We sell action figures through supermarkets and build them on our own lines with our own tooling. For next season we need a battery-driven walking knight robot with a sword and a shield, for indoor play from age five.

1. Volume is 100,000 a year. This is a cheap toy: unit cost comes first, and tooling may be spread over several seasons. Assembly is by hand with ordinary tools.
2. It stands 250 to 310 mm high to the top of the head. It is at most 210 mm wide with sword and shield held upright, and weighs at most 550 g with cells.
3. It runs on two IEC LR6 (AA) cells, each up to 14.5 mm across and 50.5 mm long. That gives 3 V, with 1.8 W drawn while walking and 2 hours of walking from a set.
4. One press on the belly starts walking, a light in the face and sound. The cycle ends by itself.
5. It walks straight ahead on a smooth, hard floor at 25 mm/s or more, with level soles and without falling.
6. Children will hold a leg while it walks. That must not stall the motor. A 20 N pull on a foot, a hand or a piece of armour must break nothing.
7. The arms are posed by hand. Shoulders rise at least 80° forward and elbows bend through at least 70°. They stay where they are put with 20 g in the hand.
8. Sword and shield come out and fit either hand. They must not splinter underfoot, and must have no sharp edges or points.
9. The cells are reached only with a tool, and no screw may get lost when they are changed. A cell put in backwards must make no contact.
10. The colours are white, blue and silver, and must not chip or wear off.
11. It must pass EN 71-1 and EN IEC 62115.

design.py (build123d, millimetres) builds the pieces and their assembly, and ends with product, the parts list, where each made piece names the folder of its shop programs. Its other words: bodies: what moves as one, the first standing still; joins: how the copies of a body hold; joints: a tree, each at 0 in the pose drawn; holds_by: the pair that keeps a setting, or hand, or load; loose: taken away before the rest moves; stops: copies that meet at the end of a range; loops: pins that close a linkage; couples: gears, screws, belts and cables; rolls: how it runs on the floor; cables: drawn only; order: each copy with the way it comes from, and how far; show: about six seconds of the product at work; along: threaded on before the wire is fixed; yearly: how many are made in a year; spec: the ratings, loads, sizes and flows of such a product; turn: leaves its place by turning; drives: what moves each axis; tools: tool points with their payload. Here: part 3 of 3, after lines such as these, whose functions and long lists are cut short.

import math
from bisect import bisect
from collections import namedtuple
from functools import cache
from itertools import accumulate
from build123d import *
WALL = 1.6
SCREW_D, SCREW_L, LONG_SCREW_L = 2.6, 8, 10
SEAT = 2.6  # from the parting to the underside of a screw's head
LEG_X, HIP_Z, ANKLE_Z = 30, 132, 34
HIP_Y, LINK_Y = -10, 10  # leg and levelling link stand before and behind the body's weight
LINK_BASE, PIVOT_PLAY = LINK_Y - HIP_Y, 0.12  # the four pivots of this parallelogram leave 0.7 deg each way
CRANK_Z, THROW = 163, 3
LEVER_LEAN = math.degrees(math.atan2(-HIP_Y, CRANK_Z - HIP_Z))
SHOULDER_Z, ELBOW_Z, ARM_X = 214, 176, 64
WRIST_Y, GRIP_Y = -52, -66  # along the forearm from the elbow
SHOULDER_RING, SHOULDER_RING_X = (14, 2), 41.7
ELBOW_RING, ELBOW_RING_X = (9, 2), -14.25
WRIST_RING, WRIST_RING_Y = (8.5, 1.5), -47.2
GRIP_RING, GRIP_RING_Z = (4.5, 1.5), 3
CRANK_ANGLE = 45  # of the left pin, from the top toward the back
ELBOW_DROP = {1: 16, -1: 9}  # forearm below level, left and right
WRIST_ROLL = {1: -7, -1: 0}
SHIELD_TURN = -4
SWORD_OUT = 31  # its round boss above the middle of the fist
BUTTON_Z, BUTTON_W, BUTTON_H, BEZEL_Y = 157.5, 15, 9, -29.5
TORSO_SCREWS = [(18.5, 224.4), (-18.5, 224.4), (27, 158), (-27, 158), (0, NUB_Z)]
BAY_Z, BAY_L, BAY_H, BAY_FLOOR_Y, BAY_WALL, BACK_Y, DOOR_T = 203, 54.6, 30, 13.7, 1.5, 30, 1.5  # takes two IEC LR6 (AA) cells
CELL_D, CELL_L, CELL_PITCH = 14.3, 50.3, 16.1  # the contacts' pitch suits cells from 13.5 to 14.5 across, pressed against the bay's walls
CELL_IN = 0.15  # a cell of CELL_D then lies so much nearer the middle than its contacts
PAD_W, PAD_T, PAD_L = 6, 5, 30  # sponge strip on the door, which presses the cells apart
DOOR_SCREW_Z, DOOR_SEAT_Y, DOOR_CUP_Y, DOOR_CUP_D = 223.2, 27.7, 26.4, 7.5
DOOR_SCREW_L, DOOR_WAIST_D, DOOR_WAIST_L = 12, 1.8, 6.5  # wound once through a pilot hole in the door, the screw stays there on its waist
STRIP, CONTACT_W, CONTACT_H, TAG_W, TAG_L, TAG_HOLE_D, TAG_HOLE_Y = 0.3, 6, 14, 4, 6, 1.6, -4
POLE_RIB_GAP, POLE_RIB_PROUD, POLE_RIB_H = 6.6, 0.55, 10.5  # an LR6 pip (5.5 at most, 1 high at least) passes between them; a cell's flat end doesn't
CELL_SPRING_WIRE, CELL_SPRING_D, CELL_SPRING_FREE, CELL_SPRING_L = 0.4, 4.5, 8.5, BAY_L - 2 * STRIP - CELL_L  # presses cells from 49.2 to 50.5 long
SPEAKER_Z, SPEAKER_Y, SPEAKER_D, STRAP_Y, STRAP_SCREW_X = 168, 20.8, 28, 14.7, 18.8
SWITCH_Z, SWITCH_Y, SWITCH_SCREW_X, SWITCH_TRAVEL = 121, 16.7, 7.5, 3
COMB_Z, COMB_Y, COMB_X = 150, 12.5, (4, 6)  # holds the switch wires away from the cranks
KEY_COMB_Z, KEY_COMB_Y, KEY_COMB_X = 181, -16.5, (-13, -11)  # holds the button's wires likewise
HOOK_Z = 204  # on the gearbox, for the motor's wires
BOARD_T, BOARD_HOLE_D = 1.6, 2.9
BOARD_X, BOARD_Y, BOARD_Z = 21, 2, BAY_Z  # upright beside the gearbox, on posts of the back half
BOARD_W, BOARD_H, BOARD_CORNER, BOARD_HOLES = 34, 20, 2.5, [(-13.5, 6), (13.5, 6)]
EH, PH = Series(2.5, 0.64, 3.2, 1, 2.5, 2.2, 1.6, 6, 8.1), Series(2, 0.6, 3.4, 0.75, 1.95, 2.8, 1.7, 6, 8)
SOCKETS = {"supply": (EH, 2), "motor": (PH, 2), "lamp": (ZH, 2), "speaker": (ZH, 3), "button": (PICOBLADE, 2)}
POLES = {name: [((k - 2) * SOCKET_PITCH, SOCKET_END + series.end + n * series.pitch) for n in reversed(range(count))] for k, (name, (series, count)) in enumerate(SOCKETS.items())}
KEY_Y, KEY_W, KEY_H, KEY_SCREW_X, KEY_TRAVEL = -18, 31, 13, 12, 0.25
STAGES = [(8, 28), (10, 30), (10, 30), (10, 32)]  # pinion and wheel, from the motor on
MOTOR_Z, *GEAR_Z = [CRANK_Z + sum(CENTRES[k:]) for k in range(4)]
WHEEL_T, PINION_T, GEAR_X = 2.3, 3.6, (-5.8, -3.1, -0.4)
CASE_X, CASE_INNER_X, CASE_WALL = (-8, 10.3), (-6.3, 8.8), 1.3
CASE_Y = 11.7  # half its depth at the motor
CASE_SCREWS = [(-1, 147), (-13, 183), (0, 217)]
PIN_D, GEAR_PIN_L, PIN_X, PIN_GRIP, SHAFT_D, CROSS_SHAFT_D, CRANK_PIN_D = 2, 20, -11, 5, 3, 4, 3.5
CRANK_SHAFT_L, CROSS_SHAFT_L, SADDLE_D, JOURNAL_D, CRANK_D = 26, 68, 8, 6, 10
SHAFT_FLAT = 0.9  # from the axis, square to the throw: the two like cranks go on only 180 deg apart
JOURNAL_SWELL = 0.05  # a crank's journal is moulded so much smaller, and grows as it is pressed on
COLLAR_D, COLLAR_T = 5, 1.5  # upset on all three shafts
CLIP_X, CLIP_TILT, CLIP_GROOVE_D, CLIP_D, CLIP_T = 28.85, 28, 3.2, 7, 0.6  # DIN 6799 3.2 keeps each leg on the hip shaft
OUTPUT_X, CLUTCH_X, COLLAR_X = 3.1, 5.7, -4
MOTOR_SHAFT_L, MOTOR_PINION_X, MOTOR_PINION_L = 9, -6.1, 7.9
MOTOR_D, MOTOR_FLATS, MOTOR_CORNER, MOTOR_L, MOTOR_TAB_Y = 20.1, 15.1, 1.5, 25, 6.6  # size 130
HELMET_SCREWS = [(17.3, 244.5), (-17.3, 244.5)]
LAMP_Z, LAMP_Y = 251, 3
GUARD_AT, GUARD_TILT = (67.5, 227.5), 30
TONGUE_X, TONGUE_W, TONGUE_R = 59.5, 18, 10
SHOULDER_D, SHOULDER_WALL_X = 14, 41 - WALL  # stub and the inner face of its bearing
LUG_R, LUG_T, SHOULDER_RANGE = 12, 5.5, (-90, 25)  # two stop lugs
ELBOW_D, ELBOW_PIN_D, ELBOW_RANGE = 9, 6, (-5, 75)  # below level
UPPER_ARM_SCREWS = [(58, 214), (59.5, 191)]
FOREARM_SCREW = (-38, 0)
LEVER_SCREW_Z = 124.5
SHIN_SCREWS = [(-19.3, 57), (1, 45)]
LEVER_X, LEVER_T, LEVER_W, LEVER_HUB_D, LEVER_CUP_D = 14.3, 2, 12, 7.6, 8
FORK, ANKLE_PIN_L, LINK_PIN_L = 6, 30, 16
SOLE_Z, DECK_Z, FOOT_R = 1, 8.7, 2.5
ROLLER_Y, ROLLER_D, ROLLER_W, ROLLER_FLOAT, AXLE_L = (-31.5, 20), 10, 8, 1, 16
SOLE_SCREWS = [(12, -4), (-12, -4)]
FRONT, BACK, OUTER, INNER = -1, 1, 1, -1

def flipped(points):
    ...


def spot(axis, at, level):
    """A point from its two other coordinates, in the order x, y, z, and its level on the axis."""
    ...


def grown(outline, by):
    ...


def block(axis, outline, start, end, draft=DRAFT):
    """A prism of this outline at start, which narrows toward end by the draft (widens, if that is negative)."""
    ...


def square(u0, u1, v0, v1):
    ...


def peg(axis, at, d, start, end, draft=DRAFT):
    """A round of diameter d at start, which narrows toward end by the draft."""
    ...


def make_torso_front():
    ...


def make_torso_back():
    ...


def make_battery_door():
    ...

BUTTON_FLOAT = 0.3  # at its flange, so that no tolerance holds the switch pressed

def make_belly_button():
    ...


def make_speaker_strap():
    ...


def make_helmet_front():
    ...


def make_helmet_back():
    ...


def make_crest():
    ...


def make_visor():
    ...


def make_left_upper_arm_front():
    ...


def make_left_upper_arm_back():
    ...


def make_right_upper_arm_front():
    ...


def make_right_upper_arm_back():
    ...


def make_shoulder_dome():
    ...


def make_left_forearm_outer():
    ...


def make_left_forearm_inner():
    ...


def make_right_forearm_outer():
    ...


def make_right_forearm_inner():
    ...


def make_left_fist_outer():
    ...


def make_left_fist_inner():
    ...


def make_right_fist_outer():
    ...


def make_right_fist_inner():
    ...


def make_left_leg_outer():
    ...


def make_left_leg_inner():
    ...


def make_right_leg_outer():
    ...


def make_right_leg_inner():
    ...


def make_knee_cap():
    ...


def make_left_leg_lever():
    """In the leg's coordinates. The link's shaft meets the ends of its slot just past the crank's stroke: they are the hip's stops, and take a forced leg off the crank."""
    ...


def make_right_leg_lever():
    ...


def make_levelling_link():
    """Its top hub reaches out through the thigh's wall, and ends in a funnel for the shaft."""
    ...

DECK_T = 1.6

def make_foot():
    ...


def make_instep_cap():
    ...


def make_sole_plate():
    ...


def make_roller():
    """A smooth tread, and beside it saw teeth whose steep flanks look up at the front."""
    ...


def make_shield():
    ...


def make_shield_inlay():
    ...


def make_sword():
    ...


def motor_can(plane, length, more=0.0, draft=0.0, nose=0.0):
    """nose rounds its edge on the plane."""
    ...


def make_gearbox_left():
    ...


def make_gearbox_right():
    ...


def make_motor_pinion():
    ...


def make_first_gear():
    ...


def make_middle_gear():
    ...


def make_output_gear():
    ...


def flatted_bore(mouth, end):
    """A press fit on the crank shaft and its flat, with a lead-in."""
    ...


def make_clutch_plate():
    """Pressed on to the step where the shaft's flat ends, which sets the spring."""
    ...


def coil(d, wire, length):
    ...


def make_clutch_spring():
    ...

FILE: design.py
def make_crank_disc():
    """Its z is measured from the middle of the crank shaft, whose end meets the floor of its bore."""
    disc, face = CASE_X[1] + 0.3, LEVER_X - 0.15
    with BuildPart() as crank:
        add([peg("z", (0, 0), JOURNAL_D - JOURNAL_SWELL, CASE_INNER_X[1], disc, 0), peg("z", (0, 0), CRANK_D, disc, face), peg("z", (THROW, 0), CRANK_PIN_D, face, LEVER_X + LEVER_T + 1, 0)])
        chamfer(crank.edges().group_by(Axis.Z)[-1], 0.5)
        add(flatted_bore(CASE_INNER_X[1], CRANK_SHAFT_L / 2), mode=Mode.SUBTRACT)
    return crank.part


def pin(d, length):
    with BuildPart() as rod:
        Cylinder(d / 2, length)
        chamfer(rod.edges().filter_by(GeomType.CIRCLE), 0.1 * d)
    return rod.part


SHAFT_FLATS = [(-CRANK_SHAFT_L / 2, -CASE_INNER_X[1]), (CLUTCH_X, CRANK_SHAFT_L / 2)]
CRANK_COLLAR, CROSS_COLLAR = [(end - COLLAR_T, end) for end in (COLLAR_X, LEVER_X - 0.1)]
CLIP_GROOVES = [sorted((s * CLIP_X, s * (CLIP_X + CLIP_T + 0.05))) for s in (1, -1)]


def make_crank_shaft():
    """The clutch spring stands on its collar."""
    with BuildPart() as shaft:
        add([pin(SHAFT_D, CRANK_SHAFT_L), peg("z", (0, 0), COLLAR_D, *CRANK_COLLAR, 0)])
        add([block("z", square(-2, 2, SHAFT_FLAT, 2), *span, 0) for span in SHAFT_FLATS], mode=Mode.SUBTRACT)
    return shaft.part


def make_cross_shaft():
    with BuildPart() as shaft:
        add([pin(CROSS_SHAFT_D, CROSS_SHAFT_L), peg("z", (0, 0), COLLAR_D, *CROSS_COLLAR, 0)])
        add([peg("z", (0, 0), COLLAR_D, *span, 0).cut(peg("z", (0, 0), CLIP_GROOVE_D, *span, 0)) for span in CLIP_GROOVES], mode=Mode.SUBTRACT)
    return shaft.part


# ---- Contacts: flat in xy, y up from the floor of the bay, the cell toward +z
BRIDGE_TAGS = [-CELL_PITCH / 2, CELL_PITCH / 2]


def contact_outline(places):
    """A finger with a tag for each cell; the bridge joins its two above the rib between them."""
    x0, x1, half, wide, arch = places[0] - CONTACT_W / 2, places[-1] + CONTACT_W / 2, TAG_W / 2, CONTACT_W / 2, POLE_RIB_H + 0.4
    finger = [(-wide, arch), (-wide, 0), (-half, 0), (-half, 1 - TAG_L), (-1, -TAG_L), (1, -TAG_L), (half, 1 - TAG_L), (half, 0), (wide, 0), (wide, arch)]
    return [(x + u, v) for x in places for u, v in finger][1:-1] + [(x1, CONTACT_H - 1), (x1 - 1, CONTACT_H), (x0 + 1, CONTACT_H), (x0, CONTACT_H - 1)]


def contact(places, bent=True):
    """As stamped, or with its tags bent over behind the floor."""
    bend, allowance = Axis((0, -BAY_WALL, 2 * STRIP), (-1, 0, 0)), math.pi / 2 * 1.5 * STRIP
    with BuildPart() as plate:
        with BuildSketch():
            Polygon(*contact_outline(places), align=None)
            with Locations(*[(x, TAG_HOLE_Y) for x in places]):
                Circle(TAG_HOLE_D / 2, mode=Mode.SUBTRACT)  # takes the wire
        extrude(amount=STRIP)
        if bent:
            ends = split(plate.part, Plane.XZ.offset(BAY_WALL + allowance), mode=Mode.PRIVATE)
            split(bisect_by=Plane.XZ.offset(BAY_WALL), keep=Keep.BOTTOM)
            revolve(plate.faces().group_by(Axis.Y)[0], bend, 90)
            add(ends.moved(Pos(0, allowance, 0)).rotate(bend, 90))
    return plate.part


def make_end_contact():
    return contact([0])


def make_bridge_contact():
    return contact(BRIDGE_TAGS)


def make_cell_spring():
    return coil(CELL_SPRING_D, CELL_SPRING_WIRE, CELL_SPRING_L)


# ---- Boards
BOARD_OUTLINE = [(-BOARD_W / 2, BOARD_CORNER - BOARD_H / 2), (BOARD_CORNER - BOARD_W / 2, -BOARD_H / 2), *square(-BOARD_W / 2, BOARD_W / 2, -BOARD_H / 2, BOARD_H / 2)[1:]]
KEY_OUTLINE, KEY_HOLES = square(-KEY_W / 2, KEY_W / 2, -KEY_H / 2, KEY_H / 2), [(-KEY_SCREW_X, 0), (KEY_SCREW_X, 0)]


def bare_board(outline, holes):
    with BuildPart() as board:
        with BuildSketch():
            Polygon(*outline, align=None)
            with Locations(*holes):
                Circle(BOARD_HOLE_D / 2, mode=Mode.SUBTRACT)
        extrude(amount=BOARD_T)
    return board.part


def make_control_board():
    with BuildPart() as board:
        add(bare_board(BOARD_OUTLINE, BOARD_HOLES))
        for name, (series, _) in SOCKETS.items():
            with Locations(*POLES[name]):
                Hole(series.hole / 2)
    return board.part


def make_button_board():
    with BuildPart() as board:
        add(bare_board(KEY_OUTLINE, KEY_HOLES))
        with GridLocations(6.5, 4.5, 2, 2):
            Hole(0.55)
    return board.part


# ---- Bought parts
def lathed(profile):
    with BuildPart() as part:
        with BuildSketch(Plane.XZ):
            Polygon(*profile, align=None)
        revolve(axis=Axis.Z)
    return part.part


def tapping_screw(length, waist=0.0):
    r = SCREW_D / 2
    neck = [(r, -waist - 0.3), (DOOR_WAIST_D / 2, -waist), (DOOR_WAIST_D / 2, 0)] if waist else [(r, 0)]
    with BuildPart() as screw:
        add(lathed([(0, -length), (0.25, -length), (r, 2.08 - length), *neck, (2.45, 0), (2.45, 1.25), (1.65, 2.16), (0, 2.16)]))
        with Locations((0, 0, 2.16)):
            Box(2.6, 0.6, 2.2, mode=Mode.SUBTRACT)
            Box(0.6, 2.6, 2.2, mode=Mode.SUBTRACT)
    return screw.part


def make_screw():
    return tapping_screw(SCREW_L)


def make_long_screw():
    return tapping_screw(LONG_SCREW_L)


def make_door_screw():
    return tapping_screw(DOOR_SCREW_L, DOOR_WAIST_L)


def make_switch_screw():
    return lathed([(0, -4), (1, -4), (1, 0), (2, 0), (2, 1), (1.3, 1.6), (0, 1.6)])


def dowel(d, length):
    with BuildPart() as part:
        with Locations((0, 0, length / 2)):
            add(pin(d, length))
    return part.part


def make_gear_pin():
    return dowel(PIN_D, GEAR_PIN_L)


def make_roller_axle():
    return dowel(PIN_D, AXLE_L)


def make_ankle_pin():
    return dowel(SHAFT_D, ANKLE_PIN_L)


def make_link_pin():
    return dowel(SHAFT_D, LINK_PIN_L)


def make_hip_clip():
    """Open toward +x."""
    with BuildPart() as clip:
        with BuildSketch():
            Circle(CLIP_D / 2)
            Circle(CLIP_GROOVE_D / 2, mode=Mode.SUBTRACT)
            Rectangle(CLIP_D, 2.7, align=(Align.MIN, Align.CENTER), mode=Mode.SUBTRACT)
        extrude(amount=CLIP_T)
    return clip.part


def o_ring(bore_d, cord):
    with BuildPart() as ring:
        Torus((bore_d + cord) / 2, cord / 2)
    return ring.part


def make_shoulder_ring():
    return o_ring(*SHOULDER_RING)


def make_elbow_ring():
    return o_ring(*ELBOW_RING)


def make_wrist_ring():
    return o_ring(*WRIST_RING)


def make_grip_ring():
    return o_ring(*GRIP_RING)


def make_cell():
    r = CELL_D / 2
    return lathed([(0, 0), (r - 0.4, 0), (r, 0.5), (r, 48.6), (r - 0.4, 49.1), (2.55, 49.1), (2.55, CELL_L), (0, CELL_L)])


def make_door_pad():
    """As the cells squeeze it."""
    inner, middle = BACK_Y - DOOR_T, CELL_PITCH / 2 - CELL_IN
    with BuildPart() as pad:
        add(block("y", square(-PAD_L / 2, PAD_L / 2, BAY_Z - PAD_W / 2, BAY_Z + PAD_W / 2), inner, inner - PAD_T, 0))
        add([peg("x", (CELL_Y, BAY_Z + s * middle), CELL_D + 0.05, -PAD_L, PAD_L, 0) for s in (1, -1)], mode=Mode.SUBTRACT)
    return pad.part


def make_lamp():
    with BuildPart() as lamp:
        add(lathed([(0, 0), (2.9, 0), (2.9, 1), (2.5, 1), (2.5, 6.1), (0, 6.1)]))
        with Locations((0, 0, 6.1)):
            Sphere(2.5)
        with Locations((-1.25, 0, -2), (1.25, 0, -2)):
            Box(0.5, 0.5, 4)
    return lamp.part


def make_motor():
    with BuildPart() as motor:
        add(motor_can(Plane.XY.offset(5 - MOTOR_L), MOTOR_L - 5))
        fillet(motor.edges().group_by(Axis.Z)[-1], 0.9)
        add([motor_can(Plane.XY.offset(-MOTOR_L), 5, -0.5), peg("z", (0, 0), 6.1, -MOTOR_L - 1.5, 1.6, 0)])  # end cap and bearings
        add(peg("z", (0, 0), PIN_D + 0.04, -2.6, 2, 0), mode=Mode.SUBTRACT)
        with Locations((-MOTOR_TAB_Y, 0, -MOTOR_L - 1.5), (MOTOR_TAB_Y, 0, -MOTOR_L - 1.5)):
            Box(0.4, 2, 3)
    return motor.part


def make_motor_shaft():
    return lathed([(0, -2.5), (1, -2.5), (1, MOTOR_SHAFT_L - 0.2), (0.8, MOTOR_SHAFT_L), (0, MOTOR_SHAFT_L)])


def make_motor_capacitor():
    """In the motor's coordinates: its legs lie against the two tags."""
    with BuildPart() as capacitor:
        add(peg("z", (0, -5.8), 4.5, -MOTOR_L - 0.3, -MOTOR_L - 2.3, 0))
        with BuildSketch(Plane.XY.offset(-MOTOR_L - 1.5)):
            for s in (1, -1):
                x = MOTOR_TAB_Y + 0.2
                Polygon(*[(s * u, v) for u, v in ((1.5, -6), (x + 0.5, -2), (x + 0.5, 1), (x, 1), (x, -1.75), (1.5, -5.4))][::s], align=None)
        extrude(amount=0.5)
    return capacitor.part


def make_speaker():
    r = SPEAKER_D / 2
    with BuildPart() as speaker:
        add(lathed([(0, -5), (6.75, -5), (6.75, -3.1), (11.4, -3.1), (11.7, -1.1), (r, -1.1), (r, 0), (r - 2, 0), (r - 2, -0.5), (5, -1.8), (0, -0.8)]))
        with Locations((0, 10.2, -3.4)):
            Box(6, 2, 0.6)  # terminals
    return speaker.part


def make_power_switch():
    """Its ears lie on z = 0, the slider points to +z."""
    with BuildPart() as switch:
        Box(19.5, 5.6, 0.5, align=(Align.CENTER, Align.CENTER, Align.MAX))
        Box(10.5, 5.6, 5.5, align=(Align.CENTER, Align.CENTER, Align.MAX))
        Box(3 + SWITCH_TRAVEL, 3.1, 4, mode=Mode.SUBTRACT)
        with Locations((0, 0, -1)), GridLocations(2 * SWITCH_SCREW_X, 0, 2, 1):
            Cylinder(1.6, 2)
            Hole(1)
        with Locations((0, 0, -7)), GridLocations(3, 0, 3, 1):
            Box(0.4, 1.6, 3)
    return switch.part


def make_switch_slider():
    with BuildPart() as slider:
        with Locations((SWITCH_TRAVEL / 2, 0, 1.25)):
            Box(3, 3, 6.4)
    return slider.part


def socket_outline(series, count, inset=0.0):
    return grown(square(-series.end, (count - 1) * series.pitch + series.end, -series.back, series.front), -inset)


def socket(series, count):
    """A header: its posts lie along x from pole 1 on, and a slot in one wall takes the plug's key."""
    floor, middle = series.high / 4, (count - 1) * series.pitch / 2
    with BuildPart() as header:
        add(block("z", socket_outline(series, count), 0, series.high, 0))
        add([block("z", outline, floor, series.high, 0) for outline in (socket_outline(series, count, 0.5), square(middle - 0.6, middle + 0.6, 0, series.front))], mode=Mode.SUBTRACT)
        add([peg("z", (k * series.pitch, 0), series.post, -series.tail, series.high - 0.7, 0) for k in range(count)])
    return header.part


def plug(series, count):
    """A housing with its crimped contacts, in the socket's coordinates."""
    floor, middle, brim = series.high / 4, (count - 1) * series.pitch / 2, series.high + 0.2
    with BuildPart() as housing:
        add([block("z", socket_outline(series, count, 0.49), floor, brim, 0), block("z", socket_outline(series, count), brim, series.mated, 0), block("z", square(middle - 0.5, middle + 0.5, 0, series.front), floor + 0.5, brim, 0)])
        add([peg("z", (k * series.pitch, 0), series.post - 0.02, floor, series.high - 0.4, 0) for k in range(count)], mode=Mode.SUBTRACT)
    return housing.part


def make_socket_eh2():
    return socket(*SOCKETS["supply"])


def make_plug_eh2():
    return plug(*SOCKETS["supply"])


def make_socket_ph2():
    return socket(*SOCKETS["motor"])


def make_plug_ph2():
    return plug(*SOCKETS["motor"])


def make_socket_zh2():
    return socket(*SOCKETS["lamp"])


def make_plug_zh2():
    return plug(*SOCKETS["lamp"])


def make_socket_zh3():
    return socket(*SOCKETS["speaker"])


def make_plug_zh3():
    return plug(*SOCKETS["speaker"])


def make_socket_picoblade():
    return socket(*SOCKETS["button"])


def make_plug_picoblade():
    return plug(*SOCKETS["button"])


def make_tact_switch():
    with BuildPart() as switch:
        Box(6, 6, 3.5, align=(Align.CENTER, Align.CENTER, Align.MIN))
        add(peg("z", (0, 0), 3.6, 2.7 - KEY_TRAVEL, 4, 0), mode=Mode.SUBTRACT)
        with Locations((0, 0, -1.1)), GridLocations(6.4, 4.5, 2, 2):
            Box(0.45, 0.7, 4.8)
        with Locations((0, 0, 1.15)), GridLocations(0, 4.5, 1, 2):
            Box(6.4, 0.7, 0.3)
    return switch.part


def make_tact_plunger():
    return lathed([(0, 2.7), (1.75, 2.7), (1.75, 5), (0, 5)])


# ---- Where things stand
SIDES = {1: "Left", -1: "Right"}
X_WAY, Y_WAY, Z_WAY = [1, 0, 0], [0, 1, 0], [0, 0, 1]


def toward(origin, way, x_dir=None):
    """The place of a piece whose z points this way."""
    return Location(Plane(origin, x_dir or ((0, 0, 1) if way[0] else (1, 0, 0)), way))


def point(place, *at):
    return list((place * Pos(*at)).position)


def heading(place, *way):
    return list((place * Pos(*way)).position - place.position)


def screwed(axis, places, side, frame=Location(), seat=SEAT):
    return [frame * toward(spot(axis, at, seat * side), tuple(spot(axis, (0, 0), side))) for at in places]


CRANK_PIN = {s: Vector(s * (LEVER_X + LEVER_T / 2), s * THROW * math.sin(math.radians(CRANK_ANGLE)), CRANK_Z + s * THROW * math.cos(math.radians(CRANK_ANGLE))) for s in SIDES}
HIP_ANGLE = {s: LEVER_LEAN - math.degrees(math.atan2(p.Y - HIP_Y, p.Z - HIP_Z)) for s, p in CRANK_PIN.items()}
SWING = {s: Pos(0, HIP_Y, HIP_Z) * Rot(HIP_ANGLE[s], 0, 0) * Pos(0, -HIP_Y, -HIP_Z) for s in SIDES}
LEG_AT = {s: SWING[s] * Pos(s * LEG_X, 0, 0) for s in SIDES}
FOOT_AT = {s: Pos(*point(LEG_AT[s], 0, HIP_Y, ANKLE_Z)) * Pos(0, -HIP_Y, -ANKLE_Z) for s in SIDES}
CRANK_AT = {s: toward((0, 0, CRANK_Z), (s, 0, 0), (0, p.Y, p.Z - CRANK_Z)) for s, p in CRANK_PIN.items()}
CLIP_WAY = {s: Vector(heading(SWING[s] * Rot(-CLIP_TILT, 0, 0), *Z_WAY)) for s in SIDES}
FOREARM_AT = {s: Pos(s * ARM_X, 0, ELBOW_Z) * Rot(ELBOW_DROP[s], 0, 0) for s in SIDES}

FIST_AT = {s: FOREARM_AT[s] * Pos(0, GRIP_Y, 0) * Rot(0, WRIST_ROLL[s], 0) for s in SIDES}
SHIELD_AT = FIST_AT[-1] * Rot(0, 0, SHIELD_TURN)
MOTOR_AT = toward((CASE_X[0], 0, MOTOR_Z), (1, 0, 0), (0, 1, 0))
SWITCH_AT = toward((0, SWITCH_Y, SWITCH_Z), (0, 1, 0))
KEY_AT = toward((0, KEY_Y, BUTTON_Z), (0, -1, 0))
BOARD_AT = toward((BOARD_X, BOARD_Y, BOARD_Z), (0, -1, 0), Z_WAY)
SOCKET_AT = {name: BOARD_AT * Pos(*poles[0], BOARD_T) * Rot(0, 0, -90) for name, poles in POLES.items()}
CELL_Y, CELL_X = BAY_FLOOR_Y + CELL_D / 2, CELL_L + STRIP - BAY_L / 2
LOW_CELL_Z, HIGH_CELL_Z = BAY_Z - CELL_PITCH / 2, BAY_Z + CELL_PITCH / 2

if __name__ == "__main__":
    screw, long_screw, gear_pin, roller_axle, switch_screw, cell = make_screw(), make_long_screw(), make_gear_pin(), make_roller_axle(), make_switch_screw(), make_cell()
    link_pin, hip_clip = make_link_pin(), make_hip_clip()
    middle_gear, crank_disc, cross_shaft, link = make_middle_gear(), make_crank_disc(), make_cross_shaft(), make_levelling_link()
    knee_cap, foot, instep, sole, roller = make_knee_cap(), make_foot(), make_instep_cap(), make_sole_plate(), make_roller()
    dome, ankle_pin, end_contact, cell_spring = make_shoulder_dome(), make_ankle_pin(), make_end_contact(), make_cell_spring()
    shoulder_ring, elbow_ring, wrist_ring, grip_ring = make_shoulder_ring(), make_elbow_ring(), make_wrist_ring(), make_grip_ring()
    assembly = Compound(children=[
        Location() * make_torso_back(),  # Torso back-1
        Location() * make_torso_front(),  # Torso front-1
        *[at * screw for at in screwed("y", TORSO_SCREWS, BACK)],  # Torso screw
        Location() * make_battery_door(),  # Battery door-1
        Location() * make_door_pad(),  # Door pad-1
        toward((0, DOOR_SEAT_Y, DOOR_SCREW_Z), Y_WAY) * make_door_screw(),  # Door screw-1
        *[toward((BAY_L / 2, BAY_FLOOR_Y, z), (-1, 0, 0)) * end_contact for z in (LOW_CELL_Z, HIGH_CELL_Z)],  # End contact
        toward((-BAY_L / 2, BAY_FLOOR_Y, BAY_Z), X_WAY, (0, 0, -1)) * make_bridge_contact(),  # Bridge contact-1
        *[toward((-s * CELL_X, CELL_Y, z + s * CELL_IN), (s, 0, 0)) * cell for s, z in ((1, LOW_CELL_Z), (-1, HIGH_CELL_Z))],  # Cell
        *[toward((-s * CELL_X, CELL_Y, z), (-s, 0, 0)) * cell_spring for s, z in ((1, LOW_CELL_Z), (-1, HIGH_CELL_Z))],  # Cell spring
        toward((0, SPEAKER_Y, SPEAKER_Z), Y_WAY, (-1, 0, 0)) * make_speaker(),  # Speaker-1
        toward((0, STRAP_Y, SPEAKER_Z), Y_WAY) * make_speaker_strap(),  # Speaker strap-1
        *[toward((s * STRAP_SCREW_X, STRAP_Y - 1.5, SPEAKER_Z), (0, -1, 0)) * screw for s in SIDES],  # Strap screw
        SWITCH_AT * make_power_switch(),  # Power switch-1
        SWITCH_AT * make_switch_slider(),  # Power switch slider-1
        *[toward((s * SWITCH_SCREW_X, SWITCH_Y + WALL, SWITCH_Z), Y_WAY) * switch_screw for s in SIDES],  # Switch screw
        BOARD_AT * make_control_board(),  # Control board-1
        SOCKET_AT["supply"] * make_socket_eh2(),  # Socket EH2-1
        SOCKET_AT["motor"] * make_socket_ph2(),  # Socket PH2-1
        SOCKET_AT["lamp"] * make_socket_zh2(),  # Socket ZH2-1
        SOCKET_AT["speaker"] * make_socket_zh3(),  # Socket ZH3-1
        SOCKET_AT["button"] * make_socket_picoblade(),  # Socket PicoBlade-1
        SOCKET_AT["supply"] * make_plug_eh2(),  # Plug EH2-1
        SOCKET_AT["motor"] * make_plug_ph2(),  # Plug PH2-1
        SOCKET_AT["lamp"] * make_plug_zh2(),  # Plug ZH2-1
        SOCKET_AT["speaker"] * make_plug_zh3(),  # Plug ZH3-1
        SOCKET_AT["button"] * make_plug_picoblade(),  # Plug PicoBlade-1
        KEY_AT * Pos(0, 0, -BOARD_T) * make_button_board(),  # Button board-1
        *[BOARD_AT * Pos(*at, BOARD_T) * screw for at in BOARD_HOLES],  # Board screw
        *[toward((s * KEY_SCREW_X, KEY_Y + BOARD_T, BUTTON_Z), Y_WAY) * screw for s in SIDES],  # Board screw
        KEY_AT * make_tact_switch(),  # Tactile switch-1
        KEY_AT * make_tact_plunger(),  # Tactile switch plunger-1
        Location() * make_belly_button(),  # Belly button-1
        Location() * make_helmet_front(),  # Helmet front-1
        Location() * make_helmet_back(),  # Helmet back-1
        *[at * screw for at in screwed("y", HELMET_SCREWS, BACK)],  # Helmet screw
        Location() * make_crest(),  # Crest-1
        Location() * make_visor(),  # Visor-1
        toward((0, LAMP_Y, LAMP_Z), (0, -1, 0)) * make_lamp(),  # LED-1
        Location() * make_gearbox_right(),  # Gearbox right-1
        Location() * make_gearbox_left(),  # Gearbox left-1
        *[at * screw for at in screwed("x", CASE_SCREWS, 1)],  # Gearbox screw
        MOTOR_AT * make_motor(),  # Motor-1
        MOTOR_AT * make_motor_shaft(),  # Motor shaft-1
        MOTOR_AT * make_motor_capacitor(),  # Motor capacitor-1
        toward((MOTOR_PINION_X, 0, MOTOR_Z), X_WAY) * make_motor_pinion(),  # Motor pinion-1
        *[toward((PIN_X, 0, z), X_WAY) * gear_pin for z in GEAR_Z],  # Gear pin
        toward((GEAR_X[0], 0, GEAR_Z[0]), X_WAY) * make_first_gear(),  # First gear-1
        *[toward((x, 0, z), X_WAY) * middle_gear for x, z in zip(GEAR_X[1:], GEAR_Z[1:])],  # Middle gear
        CRANK_AT[1] * Pos(0, 0, OUTPUT_X) * make_output_gear(),  # Output gear-1
        CRANK_AT[1] * Pos(0, 0, CLUTCH_X) * make_clutch_plate(),  # Clutch plate-1
        CRANK_AT[1] * Pos(0, 0, COLLAR_X) * make_clutch_spring(),  # Clutch spring-1
        CRANK_AT[1] * make_crank_shaft(),  # Crank shaft-1
        *[at * crank_disc for at in CRANK_AT.values()],  # Crank disc
        *[toward((0, y, HIP_Z), X_WAY) * cross_shaft for y in (HIP_Y, LINK_Y)],  # Cross shaft
        *[toward((s * CLIP_X, HIP_Y, HIP_Z), (s, 0, 0), -CLIP_WAY[s]) * hip_clip for s in SIDES],  # Hip clip
        LEG_AT[1] * make_left_leg_lever(),  # Left leg lever-1
        LEG_AT[-1] * make_right_leg_lever(),  # Right leg lever-1
        *[Pos(0, LINK_BASE, 0) * LEG_AT[s] * toward((0, HIP_Y, ANKLE_Z), (-s, 0, 0), (0, -s, 0)) * link for s in SIDES],  # Levelling link
        LEG_AT[1] * make_left_leg_outer(),  # Left leg outer-1
        LEG_AT[1] * make_left_leg_inner(),  # Left leg inner-1
        LEG_AT[-1] * make_right_leg_outer(),  # Right leg outer-1
        LEG_AT[-1] * make_right_leg_inner(),  # Right leg inner-1
        *[at * screw for s in SIDES for at in screwed("x", SHIN_SCREWS, -s, LEG_AT[s])],  # Leg screw
        *[at * long_screw for s in SIDES for at in screwed("x", [(0, LEVER_SCREW_Z)], -s, LEG_AT[s], SEAT + 1.5)],  # Lever screw
        *[LEG_AT[s] * knee_cap for s in SIDES],  # Knee cap
        *[FOOT_AT[s] * foot for s in SIDES],  # Foot
        *[FOOT_AT[s] * instep for s in SIDES],  # Instep cap
        *[FOOT_AT[s] * sole for s in SIDES],  # Sole plate
        *[FOOT_AT[s] * toward((*at, DECK_Z - DECK_T - 1.5), (0, 0, -1)) * long_screw for s in SIDES for at in SOLE_SCREWS],  # Sole screw
        *[FOOT_AT[s] * toward((0, y, ROLLER_D / 2), X_WAY) * roller for s in SIDES for y in ROLLER_Y],  # Roller
        *[FOOT_AT[s] * toward((-AXLE_L / 2, y, ROLLER_D / 2), X_WAY) * roller_axle for s in SIDES for y in ROLLER_Y],  # Roller axle
        *[FOOT_AT[s] * toward((-ANKLE_PIN_L / 2, HIP_Y, ANKLE_Z), X_WAY) * ankle_pin for s in SIDES],  # Ankle pin
        *[FOOT_AT[s] * toward((-LINK_PIN_L / 2, LINK_Y, ANKLE_Z), X_WAY) * link_pin for s in SIDES],  # Link pin
        Location() * make_left_upper_arm_front(),  # Left upper arm front-1
        Location() * make_left_upper_arm_back(),  # Left upper arm back-1
        Location() * make_right_upper_arm_front(),  # Right upper arm front-1
        Location() * make_right_upper_arm_back(),  # Right upper arm back-1
        *[at * screw for places in (UPPER_ARM_SCREWS, flipped(UPPER_ARM_SCREWS)) for at in screwed("y", places, BACK)],  # Upper arm screw
        *[Pos(s * GUARD_AT[0], 0, GUARD_AT[1]) * Rot(0, s * (90 - GUARD_TILT), 0) * dome for s in SIDES],  # Shoulder dome
        FOREARM_AT[1] * make_left_forearm_outer(),  # Left forearm outer-1
        FOREARM_AT[1] * make_left_forearm_inner(),  # Left forearm inner-1
        FOREARM_AT[-1] * make_right_forearm_outer(),  # Right forearm outer-1
        FOREARM_AT[-1] * make_right_forearm_inner(),  # Right forearm inner-1
        *[at * screw for s in SIDES for at in screwed("x", [(0, 0), FOREARM_SCREW], -s, FOREARM_AT[s])],  # Forearm screw
        FIST_AT[1] * make_left_fist_outer(),  # Left fist outer-1
        FIST_AT[1] * make_left_fist_inner(),  # Left fist inner-1
        FIST_AT[-1] * make_right_fist_outer(),  # Right fist outer-1
        FIST_AT[-1] * make_right_fist_inner(),  # Right fist inner-1
        *[toward((s * SHOULDER_RING_X, 0, SHOULDER_Z), X_WAY) * shoulder_ring for s in SIDES],  # Shoulder ring
        *[FOREARM_AT[s] * toward((s * ELBOW_RING_X, 0, 0), X_WAY) * elbow_ring for s in SIDES],  # Elbow ring
        *[FOREARM_AT[s] * toward((0, WRIST_RING_Y, 0), Y_WAY) * wrist_ring for s in SIDES],  # Wrist ring
        *[FIST_AT[s] * Pos(0, 0, GRIP_RING_Z) * grip_ring for s in SIDES],  # Grip ring
        FIST_AT[1] * Pos(0, 0, SWORD_OUT) * make_sword(),  # Sword-1
        SHIELD_AT * make_shield(),  # Shield-1
        SHIELD_AT * make_shield_inlay(),  # Shield inlay-1
    ])


# ---- The product
WHITE, BLUE, BLACK, SILVER, NATURAL = "#f1f1f6 plastic", "#0b58a8 plastic", "black plastic", "#8d8f93 plastic", "#eee8d8 plastic"


def made(material, finish, *names, **more):
    return {n: {"folder": n.lower().replace(" ", "_"), "material": material, "finish": finish, **more} for n in names}


def bought(what, *names, **more):
    return {n: {"bought": what, **more} for n in names}


def copies(name, *numbers):
    return [f"{name}-{k}" for k in numbers]


def put(names, way=None, travel=30):
    names = [names] if isinstance(names, str) else names
    return {"put": names, "from": list(way), "travel": travel} if way else {"put": names}


def group(name, *steps):
    return {"group": name, "steps": list(steps)}


def hinge(name, on, moves, at, axis=X_WAY, **more):
    return {"name": name, "type": "hinge", "on": on, "moves": moves, "at": list(at), "axis": axis, **more}


def limbs(s):
    """Bodies, joints and steps of assembly of one side."""
    side, low, k = SIDES[s], SIDES[s].lower(), 1 if s > 0 else 2
    two, out, inward = (2 * k - 1, 2 * k), (s, 0, 0), (-s, 0, 0)
    leg, upper, fore, fist = ([f"{side} {name} {half}-1" for half in halves] for name, halves in (("leg", ("outer", "inner")), ("upper arm", ("front", "back")), ("forearm", ("outer", "inner")), ("fist", ("outer", "inner"))))
    leg_screws, rollers, axles = copies("Leg screw", *two) + [f"Lever screw-{k}"], copies("Roller", *two), copies("Roller axle", *two)
    ring = {name: f"{name.title()} ring-{k}" for name in ("shoulder", "elbow", "wrist", "grip")}
    roller_names = [f"{low} toe roller", f"{low} heel roller"]
    elbow = [a - ELBOW_DROP[s] for a in ELBOW_RANGE]
    raised = {"after": {"left shoulder": -90, "left elbow": 15, "right elbow": 30} if s > 0 else {"right shoulder": -60, "right elbow": 45}}  # a whole turn of sword or shield clears the body only with the arm raised
    return {
        "bodies": {
            f"{low} leg": [*leg, f"{side} leg lever-1", f"Knee cap-{k}", *leg_screws],
            f"{low} link": [f"Levelling link-{k}"],
            f"{low} foot": [f"Foot-{k}", f"Instep cap-{k}", f"Sole plate-{k}", f"Ankle pin-{k}", f"Link pin-{k}", *axles, *copies("Sole screw", *two)],
            **{name: [roller] for name, roller in zip(roller_names, rollers)},
            f"{low} upper arm": [*upper, f"Shoulder dome-{k}", ring["shoulder"], *copies("Upper arm screw", *two)],
            f"{low} forearm": [*fore, ring["elbow"], *copies("Forearm screw", *two)],
            f"{low} fist": [*fist, ring["wrist"], ring["grip"]],
        },
        "joins": [[*fist, "glue"], [f"Crank disc-{k}", "Crank shaft-1", "press"], *[[f"{name} pin-{k}", f"Foot-{k}", "press"] for name in ("Ankle", "Link")]],
        "joints": [
            hinge(f"{low} hip", "torso", f"{low} leg", (s * LEG_X, HIP_Y, HIP_Z)),
            hinge(f"{low} ankle", f"{low} leg", f"{low} foot", point(FOOT_AT[s], 0, HIP_Y, ANKLE_Z)),
            hinge(f"{low} link", "torso", f"{low} link", (s * LEG_X, LINK_Y, HIP_Z)),
            *[hinge(name, f"{low} foot", name, point(FOOT_AT[s], 0, y, ROLLER_D / 2)) for name, y in zip(roller_names, ROLLER_Y)],
            hinge(f"{low} shoulder", "torso", f"{low} upper arm", (s * SHOULDER_WALL_X, 0, SHOULDER_Z), range=list(SHOULDER_RANGE), holds_by=[ring["shoulder"], "Torso front-1"]),
            hinge(f"{low} elbow", f"{low} upper arm", f"{low} forearm", (s * TONGUE_X, 0, ELBOW_Z), range=elbow, holds_by=[ring["elbow"], upper[0]]),
            hinge(f"{low} wrist", f"{low} forearm", f"{low} fist", point(FOREARM_AT[s], 0, WRIST_Y, 0), heading(FOREARM_AT[s], 0, 1, 0), holds_by=[ring["wrist"], fore[0]], **raised),
        ],
        "stops": [
            {"joint": f"{low} shoulder", "at": SHOULDER_RANGE[0], "between": [upper[0], "Torso front-1"]},
            {"joint": f"{low} shoulder", "at": SHOULDER_RANGE[1], "between": [upper[1], "Torso back-1"]},
            {"joint": f"{low} elbow", "at": elbow[0], "between": [fore[1], upper[0]]},
            {"joint": f"{low} elbow", "at": elbow[1], "between": [fore[1], upper[1]]},
        ],
        "loops": [
            {"between": [f"{low} leg", "crank"], "type": "slot", "at": list(CRANK_PIN[s]), "axis": X_WAY, "along": heading(SWING[s] * Rot(-LEVER_LEAN, 0, 0), *Z_WAY)},
            {"between": [f"{low} link", f"{low} foot"], "at": point(FOOT_AT[s], 0, LINK_Y, ANKLE_Z), "axis": X_WAY},
        ],
        "wheels": [[name, roller] for name, roller in zip(roller_names, rollers)],
        "order": [
            *[group(name, put(roller), put(axle, X_WAY, 20)) for name, roller, axle in zip(roller_names, rollers, axles)],
            group(f"{low} sole", put(f"Sole plate-{k}"), *[put("@" + name, Z_WAY, 15) for name in roller_names]),
            group(f"{low} foot", put(f"Foot-{k}"), put(f"Instep cap-{k}", Z_WAY, 35), put(f"@{low} sole", (0, 0, -1), 15), put(copies("Sole screw", *two), (0, 0, -1), 15),
                  put(f"Levelling link-{k}", Z_WAY, 12), put(f"Link pin-{k}", X_WAY, 35), put(f"Ankle pin-{k}", X_WAY, 45)),
            group(f"{low} leg", put(leg[0]), put(f"Knee cap-{k}", inward, 20), put(f"@{low} foot", inward, 35), put(leg[1], inward, 35), put(f"{side} leg lever-1", inward, 20), put(leg_screws, inward, 35)),
            group(f"{low} upper arm", put(upper[0]), put(f"Shoulder dome-{k}", Y_WAY, 30), put(upper[1], Y_WAY, 30), put(copies("Upper arm screw", *two), Y_WAY, 35),
                  {**put(ring["shoulder"]), "in_place": "opened"}),  # the closed ring is stretched over the flange
            group(f"{low} fist", put(fist[0]), *[put(name, heading(FIST_AT[s], *inward), 10) for name in (ring["grip"], fist[1])], put(ring["wrist"], heading(FIST_AT[s], *Y_WAY), 6)),
            group(f"{low} pivot", put(fore[1]), put(ring["elbow"], out, 18)),
            group(f"{low} arm", put(fore[0]), put(f"@{low} upper arm", inward, 45), put(f"@{low} fist", inward, 25), put(f"@{low} pivot", inward, 30), put(copies("Forearm screw", *two), inward, 30)),
        ],
    }


left, right = limbs(1), limbs(-1)
LEFTWARD, RIGHTWARD, FORWARD = (1, 0, 0), (-1, 0, 0), (0, -1, 0)
# Each lead's connector: its short name, the socket, the plug, and their rating
PLUGS = {
    "supply": ("EH2", "JST B2B-EH-A", "JST EHR-2", "2 poles, 3 A"),
    "motor": ("PH2", "JST B2B-PH-K", "JST PHR-2", "2 poles, 2 A"),
    "lamp": ("ZH2", "JST B2B-ZR", "JST ZHR-2", "2 poles, 1 A"),
    "speaker": ("ZH3", "JST B3B-ZR", "JST ZHR-3", "3 poles, 1 A"),
    "button": ("PicoBlade", "Molex 53047-0210", "Molex 51021-0200", "2 poles, 1 A"),
}
SOCKET_COPIES, PLUG_COPIES = ([f"{part} {kind}-1" for kind, *_ in PLUGS.values()] for part in ("Socket", "Plug"))

# Wire pads of the button board: (x, z) in the torso
PAD_PITCH = 3.6
KEY_PADS = [(-7, BUTTON_Z + PAD_PITCH / 2), (-7, BUTTON_Z - PAD_PITCH / 2)]


def wire(colour, *points):
    ways = [(Vector(b) - Vector(a)).normalized() for a, b in zip(points[:1] + points[:-1], points[1:] + points[-1:])]
    return {"d": 0.9, "finish": f"{colour} plastic", "through": [["torso", list(p), list(w)] for p, w in zip(points, ways)]}


def from_plug(name, k, colour, *points):
    """A lead from the first or the last pole of a plug."""
    series, count = SOCKETS[name]
    return wire(colour, *(point(SOCKET_AT[name], k * (count - 1) * series.pitch, 0, out) for out in (series.mated, PH.mated + 1.5)), *points)


def to_switch(comb_x, pin_x):
    """Down between gearbox and speaker strap, and through the comb to a pin of the switch."""
    return [(comb_x + 1, 11.8, 179), (comb_x, 11.8, 168), (comb_x, COMB_Y, 155), (comb_x, COMB_Y, COMB_Z - 0.5), (comb_x - 1, 15.5, 144), (pin_x + 1, 16.8, 139), (pin_x + 1, 16.7, 130.5), (pin_x + 0.7, 15.3, 126.8), (pin_x + 0.3, 12, 125.4), (pin_x, 9.5, 124.6), (pin_x, SWITCH_Y - 7.7, SWITCH_Z + 0.8)]


TAG_X, TAG_Y = BAY_L / 2 - 2.4, BAY_FLOOR_Y - BAY_WALL - 2 * STRIP
MOTOR_TAG_X = CASE_X[0] - MOTOR_L - 2.5

# One rail: two AA cells in series, 3 V, 0.6 A running, 1.05 A while the clutch slips and 1.75 A for the instant of the start,
# through the 2 A slide switch, the supply plug and a resettable fuse that holds 1.35 A, and about 1.08 A at 40 deg C. The wires (AWG 26) bear 2 A, the supply plug 3 A, the motor's 2 A and the others 1 A.
# Motor 0.45 A (0.8 A when the clutch slips, 1.5 A at the start): transistors Q1 and Q3 with diode D1, by the motor plug. Speaker 0.24 A in pulses: Q2 and R3, by the speaker plug.
# Red visor LED 15 mA: Q1 and Q3 too, through R4, by the lamp plug. Belly button: an input of the voice chip U1, by the button plug. U1 rides out the start on C3, behind diode D2.
# Each unit comes with its leads and plug; only the two cell tags are soldered in the open back half, before the board goes in.
# All leads lie in that half but the button's, whose loop lets the front half be held 100 mm off while it is plugged in.
cables = [
    wire("red", (TAG_X, TAG_Y, LOW_CELL_Z), (23.5, 9.5, 193.5), (20.5, 9.5, 186.5), (14, 11.2, 183), *to_switch(COMB_X[1], 3)),
    from_plug("supply", 0, "red", (24.8, -11.3, 188), (23, -10, 184.5), (21, -4, 183), (18.5, 2, 183), (14.5, 8.5, 184), (10.5, 11.5, 184), *to_switch(COMB_X[0], 0)),
    from_plug("supply", 1, "black", (28.3, -11.6, 193), (30.2, -11.5, 197), (33, -7, 201), (33.5, 1, 205), (31, 7, 209), (27.5, 9.3, HIGH_CELL_Z), (TAG_X, TAG_Y, HIGH_CELL_Z)),
    from_plug("motor", 0, "red", (24, -12, 198), (17, -13.5, 203), (9, -12.6, HOOK_Z + 1), (4, -CASE_Y - 0.55, HOOK_Z + 1), (-1, -CASE_Y - 0.55, HOOK_Z + 1), (-16, -12.8, 206), (-26, -11, 210), (-32, -6, 212), (-35.3, 0, 208), (MOTOR_TAG_X, MOTOR_TAB_Y - 0.2, MOTOR_Z + 0.5)),
    from_plug("motor", 1, "black", (25.5, -13, 197.5), (17, -14.5, 201.5), (9, -12.6, HOOK_Z), (4, -CASE_Y - 0.55, HOOK_Z), (-1, -CASE_Y - 0.55, HOOK_Z), (-16, -12.8, 203.5), (-28, -13, 203), (-33.5, -11, 203.5), (MOTOR_TAG_X, -MOTOR_TAB_Y - 0.2, MOTOR_Z + 0.5)),
    *[from_plug("lamp", k, colour, (24.5 + k, -12.5 - k, 204), (17, -15.5 - k, 209), (6 + x, -14.5 - k, 215.5), (x + 1, -11, 220.5), (x, -5, 223.7), (x, -1.5, 228), (x, 2, 238), (0.4 * x, 7, 245), (0.4 * x, 7.5, 248.5), (x, LAMP_Y + 4, LAMP_Z - 0.2)) for k, colour, x in ((0, "blue", 1.25), (1, "green", -1.25))],
    from_plug("speaker", 0, "yellow", (23.5, -11.3, 208.7), (20.5, -9, 205), (19.5, -6, 197), (18.5, -4.5, 187), (16, 1.5, 182), (13.5, 8.5, 179.7), (11, 12.8, 179.3), (5.5, 15, 179), (2, SPEAKER_Y - 3.7, SPEAKER_Z + 10.2)),
    from_plug("speaker", 1, "yellow", (24.5, -12.8, 209.5), (19.5, -10, 206), (18, -6, 197), (17, -4.5, 187), (14, 2, 184), (11.8, 10, 185), (3, 12.5, 182), (-2, SPEAKER_Y - 3.7, SPEAKER_Z + 10.2)),
    *[from_plug("button", k, colour, (24 + k, -13 - k, 215.7), (17, y + 3, 217), (0, y, 217.5), (-17, y + 2, 217), (-22, y + 2.5, 213), (-17, y + 1.5, 209), (0, y - 1, 209), (7, y - 0.5, 208), (8.5, y, 204), (3, y, 200.5), (-7, y + 1, 199), (x, -17.5, 192), (x, KEY_COMB_Y, KEY_COMB_Z + 3), (x, KEY_COMB_Y, KEY_COMB_Z - 1), *down, (KEY_PADS[k][0], KEY_Y + BOARD_T, KEY_PADS[k][1]))
      for k, colour, x, y, down in ((0, "white", KEY_COMB_X[1], -21, [(-10, -13.5, 170), (-8, -13.3, 163)]), (1, "black", KEY_COMB_X[0], -22, [(-11.5, -12.8, 168), (-8, -12.5, 157)]))],
]

product = {
    "name": "Walking knight robot with sword and shield",
    "yearly": 100000,
    "pieces": {
        **made("ABS", WHITE, "Torso front", "Torso back", "Battery door", "Helmet front", "Helmet back", "Foot", "Sole plate"),
        **made("ABS", WHITE, "Speaker strap", flexible=True),
        **made("ABS", WHITE, *[f"{side} {name}" for side in SIDES.values() for name in ("leg outer", "leg inner", "upper arm front", "upper arm back", "forearm outer", "forearm inner")]),
        **made("ABS", BLUE, "Crest", "Belly button", "Shoulder dome", "Knee cap", "Instep cap"),
        **made("PP", BLUE, "Shield inlay", set=True),  # bends with the shield
        **made("ABS", SILVER, *[f"{side} fist {half}" for side in SIDES.values() for half in ("outer", "inner")]),
        **made("PP", SILVER, "Sword"),  # bends, and doesn't splinter
        **made("PP", WHITE, "Shield"),  # likewise, at its peg
        **made("PC", "#484644 plastic", "Visor"),  # smoked, lit from behind
        **made("ABS", BLACK, "Gearbox left", "Gearbox right", "Left leg lever", "Right leg lever", "Levelling link"),
        **made("acetal (POM)", NATURAL, "Motor pinion", "First gear", "Middle gear", "Output gear", "Clutch plate", "Crank disc"),
        **made("acetal (POM)", BLACK, "Roller"),
        **made("cold-heading steel C10C", "steel", "Crank shaft"),
        **made("bolt steel 23MnB4", "steel", "Cross shaft"),
        **made("spring steel", "steel", "Clutch spring"),
        **made("spring steel", "nickel", "Cell spring"),
        **made("steel DC01", "nickel", "End contact", "Bridge contact", set=True),
        **made("FR4", "green", "Control board", "Button board"),
        **bought(f"TAPPING {SCREW_D}x{SCREW_L}", "Torso screw", "Helmet screw", "Gearbox screw", "Leg screw", "Upper arm screw", "Forearm screw", "Strap screw", "Board screw"),
        **bought(f"TAPPING {SCREW_D}x{LONG_SCREW_L}", "Lever screw", "Sole screw"),
        **bought("ISO7045 M2x4", "Switch screw"),
        **bought(f"captive pan-head tapping screw {SCREW_D} x {DOOR_SCREW_L}, waisted", "Door screw", material="steel", finish="zinc steel", grams=0.5,
                 threads=[{"male": True, "d": SCREW_D, "pitch": -1.17, "from": [0, 0, -DOOR_WAIST_L], "to": [0, 0, -DOOR_SCREW_L]}]),
        **{name: {"bought": f"ISO2338 {d}x{length}"} for name, d, length in (("Gear pin", PIN_D, GEAR_PIN_L), ("Roller axle", PIN_D, AXLE_L), ("Ankle pin", SHAFT_D, ANKLE_PIN_L), ("Link pin", SHAFT_D, LINK_PIN_L))},
        **bought(f"DIN6799 {CLIP_GROOVE_D}", "Hip clip"),
        **{f"Socket {kind}": {"bought": f"board socket {header}, {rating}", "material": "pa6", "finish": NATURAL, "grams": 0.12} for kind, header, _, rating in PLUGS.values()},
        **{f"Plug {kind}": {"bought": f"crimp plug {housing}, {rating}", "material": "pa6", "finish": NATURAL, "grams": 0.1} for kind, _, housing, rating in PLUGS.values()},
        **{f"{name} ring": {"bought": f"ORING {bore_d}x{cord}"} for name, (bore_d, cord) in (("Shoulder", SHOULDER_RING), ("Elbow", ELBOW_RING), ("Wrist", WRIST_RING), ("Grip", GRIP_RING))},
        **bought("CELL AA", "Cell"),
        **bought(f"self-adhesive sponge rubber strip {PAD_W} x {PAD_T}, {PAD_L} long", "Door pad", material="rubber", finish=BLACK, grams=0.3),
        **bought("LED 5", "LED"),
        **bought("small brushed DC motor 130, 3 V, 9000 rpm, knurled shaft", "Motor", material="steel", finish="zinc steel", grams=16.6),
        **bought("small brushed DC motor 130, 3 V, 9000 rpm, knurled shaft", "Motor shaft", material="steel", finish="steel", grams=0.3),
        **bought("ceramic disc capacitor 100 nF 50 V", "Motor capacitor", material="ceramic with tinned copper legs", finish="orange", grams=0.1),
        **bought("toy speaker with film cone, 28 mm, 8 ohm, 0.25 W", "Speaker", material="zinc steel", finish="zinc steel", grams=5.5),
        **bought("panel slide switch SPDT, 2 A, 3 mm travel", "Power switch", material="zinc steel", finish="zinc steel", grams=1.2,
                 threads=[{"male": False, "d": 2, "pitch": 0.4, "from": [s * SWITCH_SCREW_X, 0, 0], "to": [s * SWITCH_SCREW_X, 0, -2]} for s in SIDES]),
        **bought("panel slide switch SPDT, 2 A, 3 mm travel", "Power switch slider", material="pom", finish=BLACK, grams=0.1),
        **bought("tactile switch 6 x 6 x 5, through-hole, 1.6 N", "Tactile switch", material="pa6", finish=BLACK, grams=0.25),
        **bought("tactile switch 6 x 6 x 5, through-hole, 1.6 N", "Tactile switch plunger", material="pom", finish="grey plastic", grams=0.03),
    },
    "bodies": {
        "torso": ["Torso back-1"],
        "rotor": ["Motor shaft-1", "Motor pinion-1"],
        "first gear": ["First gear-1"],
        "second gear": ["Middle gear-1"],
        "third gear": ["Middle gear-2"],
        "crank": ["Crank shaft-1", "Output gear-1", "Clutch plate-1", "Clutch spring-1", "Crank disc-1", "Crank disc-2"],
        "button": ["Belly button-1", "Tactile switch plunger-1"],
        "slider": ["Power switch slider-1"],
        **left["bodies"],
        **right["bodies"],
        "sword": ["Sword-1"],
        "shield": ["Shield-1", "Shield inlay-1"],
    },
    "joins": [
        ["Motor-1", "Gearbox right-1", "press"],  # a push fit: the flats take the torque and a rib of the torso keeps it in
        ["Motor pinion-1", "Motor shaft-1", "press"], ["Motor capacitor-1", "Motor-1", "solder"],
        ["Clutch plate-1", "Crank shaft-1", "press"], *[[name, "Gearbox right-1", "press"] for name in copies("Gear pin", 1, 2, 3)],
        *[join for header, housing in zip(SOCKET_COPIES, PLUG_COPIES) for join in ([header, "Control board-1", "solder"], [housing, header, "press"])],
        *[[shaft, half, "press"] for shaft in copies("Cross shaft", 1, 2) for half in ("Gearbox left-1", "Gearbox right-1")],
        *[[name, "Torso back-1", "stake"] for name in ("End contact-1", "End contact-2", "Bridge contact-1")],  # their tags are bent over
        ["Cell spring-1", "Bridge contact-1", "solder"], ["Cell spring-2", "End contact-2", "solder"], ["Tactile switch-1", "Button board-1", "solder"],
        ["LED-1", "Helmet back-1", "glue"], ["Shield inlay-1", "Shield-1", "stake"], ["Door pad-1", "Battery door-1", "glue"],
        *left["joins"], *right["joins"],
    ],
    "joints": [
        hinge("crank", "torso", "crank", (0, 0, CRANK_Z)),
        *[hinge(name, "torso", name, (x + WHEEL_T, 0, z)) for name, x, z in zip(("first gear", "second gear", "third gear"), GEAR_X, GEAR_Z)],
        hinge("rotor", "torso", "rotor", (CASE_X[0], 0, MOTOR_Z)),
        *left["joints"], *right["joints"],
        *[{"name": name, "type": "turn-slide", "on": f"{SIDES[s].lower()} fist", "moves": name, "at": point(FIST_AT[s], 0, 0, 10), "axis": heading(FIST_AT[s], 0, 0, 1), "range": {"slide": slide, "turn": turn},
           "loose": True, "holds_by": [f"{name.title()}-1", ring]} for name, s, ring, slide, turn in (("sword", 1, "Grip ring-1", [-11.5, 14], [-180, 180]), ("shield", -1, "Grip ring-2", [0, 18], [-70, 70]))],
        {"name": "button", "type": "slide", "on": "torso", "moves": "button", "at": [0, KEY_Y - 3, BUTTON_Z], "axis": Y_WAY, "range": [-BUTTON_FLOAT, KEY_TRAVEL]},
        {"name": "power", "type": "slide", "on": "torso", "moves": "slider", "at": [0, SWITCH_Y, SWITCH_Z], "axis": RIGHTWARD, "range": [0, SWITCH_TRAVEL]},
    ],
    "stops": [
        *left["stops"], *right["stops"],
        {"joint": "button", "at": -BUTTON_FLOAT, "between": ["Belly button-1", "Torso front-1"]},
        {"joint": "button", "at": KEY_TRAVEL, "between": ["Tactile switch plunger-1", "Tactile switch-1"]},
        *[{"joint": "power", "at": end, "between": ["Power switch slider-1", "Power switch-1"]} for end in (0, SWITCH_TRAVEL)],
    ],
    "loops": left["loops"] + right["loops"],
    "couples": [{"follows": follows, "drive": drive, "ratio": -wheel / pinion, "between": between} for (pinion, wheel), (follows, drive, between) in zip(STAGES[::-1], (
        ("third gear", "crank", ["Middle gear-2", "Output gear-1"]), ("second gear", "third gear", ["Middle gear-1", "Middle gear-2"]),
        ("first gear", "second gear", ["First gear-1", "Middle gear-1"]), ("rotor", "first gear", ["Motor pinion-1", "First gear-1"])))],
    # 0.6 mN m at 7000 rpm through 100.8 : 1, four fifths of it left; the clutch sets the peak
    "drives": [{"joint": "crank", "by": ["Motor-1", "Motor shaft-1"], "rated": 0.048, "peak": 0.09, "speed": 420}],
    "tools": [{"on": f"{SIDES[s]} fist outer-1", "at": point(FIST_AT[s], 0, 0, 0), "payload_kg": 0.02} for s in SIDES],
    "rolls": {"along": list(FORWARD), "wheels": left["wheels"] + right["wheels"]},
    "cables": cables,
    "order": [
        group("motor", put(["Motor-1", "Motor shaft-1"]), put("Motor pinion-1", LEFTWARD, 12), put("Motor capacitor-1", RIGHTWARD, 8)),
        group("clutch", put("Crank shaft-1"), *[put(name, LEFTWARD, 20) for name in ("Clutch spring-1", "Output gear-1", "Clutch plate-1")]),
        group("gearbox", put("Gearbox right-1"), put("@motor", RIGHTWARD, 22), put(copies("Gear pin", 1, 2, 3), LEFTWARD, 15),
              *[put(name, LEFTWARD, 22) for name in ("First gear-1", "Middle gear-1", "Middle gear-2")], put("Crank disc-2", RIGHTWARD, 10), put("@clutch", LEFTWARD, 28), put("Gearbox left-1", LEFTWARD, 22),
              put(copies("Gearbox screw", 1, 2, 3), LEFTWARD, 20), put("Crank disc-1", LEFTWARD, 10), put(copies("Cross shaft", 1, 2), LEFTWARD, 55)),
        *left["order"], *right["order"],
        group("mechanism", put("@gearbox"), put("@left leg", LEFTWARD, 30), put("@right leg", RIGHTWARD, 30), put("Hip clip-1", CLIP_WAY[1], 24), put("Hip clip-2", CLIP_WAY[-1], 24)),
        group("helmet back", put("Helmet back-1"), put("LED-1", FORWARD, 15)),
        group("head", put("Helmet front-1"), put("Visor-1", Y_WAY, 25), put("Crest-1", Y_WAY, 25), put("@helmet back", Y_WAY, 25), put(copies("Helmet screw", 1, 2), Y_WAY, 30)),
        group("button", put("Button board-1"), put(["Tactile switch-1", "Tactile switch plunger-1"], FORWARD, 8), put("Belly button-1", FORWARD, 8)),
        group("front", put("Torso front-1"), put("@button", Y_WAY, 35), put(copies("Board screw", 3, 4), Y_WAY, 30)),
        group("control", put("Control board-1"), put(SOCKET_COPIES, FORWARD, 8)),
        group("shield", put("Shield-1"), put("Shield inlay-1", heading(SHIELD_AT, *FORWARD), 10)),
        group("door", put("Battery door-1"), put("Door pad-1", FORWARD, 8)),
        group("bridge", put("Bridge contact-1"), put("Cell spring-1", LEFTWARD, 6)),
        group("minus", put("End contact-2"), put("Cell spring-2", RIGHTWARD, 6)),
        put("Torso back-1"),
        *[put(name, Y_WAY, 25) for name in ("End contact-1", "@minus", "@bridge")],
        put("Speaker-1", FORWARD, 25), put("Speaker strap-1", FORWARD, 22), put(copies("Strap screw", 1, 2), FORWARD, 25),
        put(["Power switch-1", "Power switch slider-1"], FORWARD, 28), put(copies("Switch screw", 1, 2), Y_WAY, 12),
        put("@control", FORWARD, 15), put(copies("Board screw", 1, 2), FORWARD, 15),
        put("@mechanism", FORWARD, 50), put("@left arm", FORWARD, 35), put("@right arm", FORWARD, 35), put("@head", FORWARD, 35), put(PLUG_COPIES, FORWARD, 10),
        put("@front", FORWARD, 50), put(copies("Torso screw", 1, 2, 3, 4, 5), Y_WAY, 40),
        put(copies("Cell", 1, 2), Y_WAY, 20),
        {**put("@door", (0, 1, 1), 15), "turn": {"at": [0, BACK_Y - DOOR_T, BAY_Z - BAY_H / 2 - 1.6], "axis": RIGHTWARD, "angle": 15}},
        put("Door screw-1", Y_WAY, 16),
        put("Sword-1", heading(FIST_AT[1], 0, 0, 1), 20), put("@shield", heading(FIST_AT[-1], 0, 0, 1), 22),
    ],
    "show": [
        {"move": {"button": KEY_TRAVEL}, "seconds": 0.3},
        {"light": True, "move": {"button": 0}, "seconds": 0.3},
        {"move": {"crank": 720, "roll": 52}, "seconds": 1.8, "steady": True},
        {"move": {"left shoulder": -75, "left elbow": 25, "left wrist": 30, "right shoulder": -30, "right elbow": 25}, "seconds": 1.2},
        {"move": {"left shoulder": -20, "left elbow": 45, "left wrist": 0, "right wrist": -15}, "seconds": 0.7},
        {"move": {"left shoulder": 0, "left elbow": 0, "right shoulder": 0, "right elbow": 0, "right wrist": 0}, "seconds": 0.7},
        {"move": {"crank": 1440, "roll": 104}, "seconds": 1.8, "steady": True},
    ],
    "spec": {"grams": 400, "size": [185, None, None], "volts": 3, "watts": 1.8, "run_hours": 2},
}
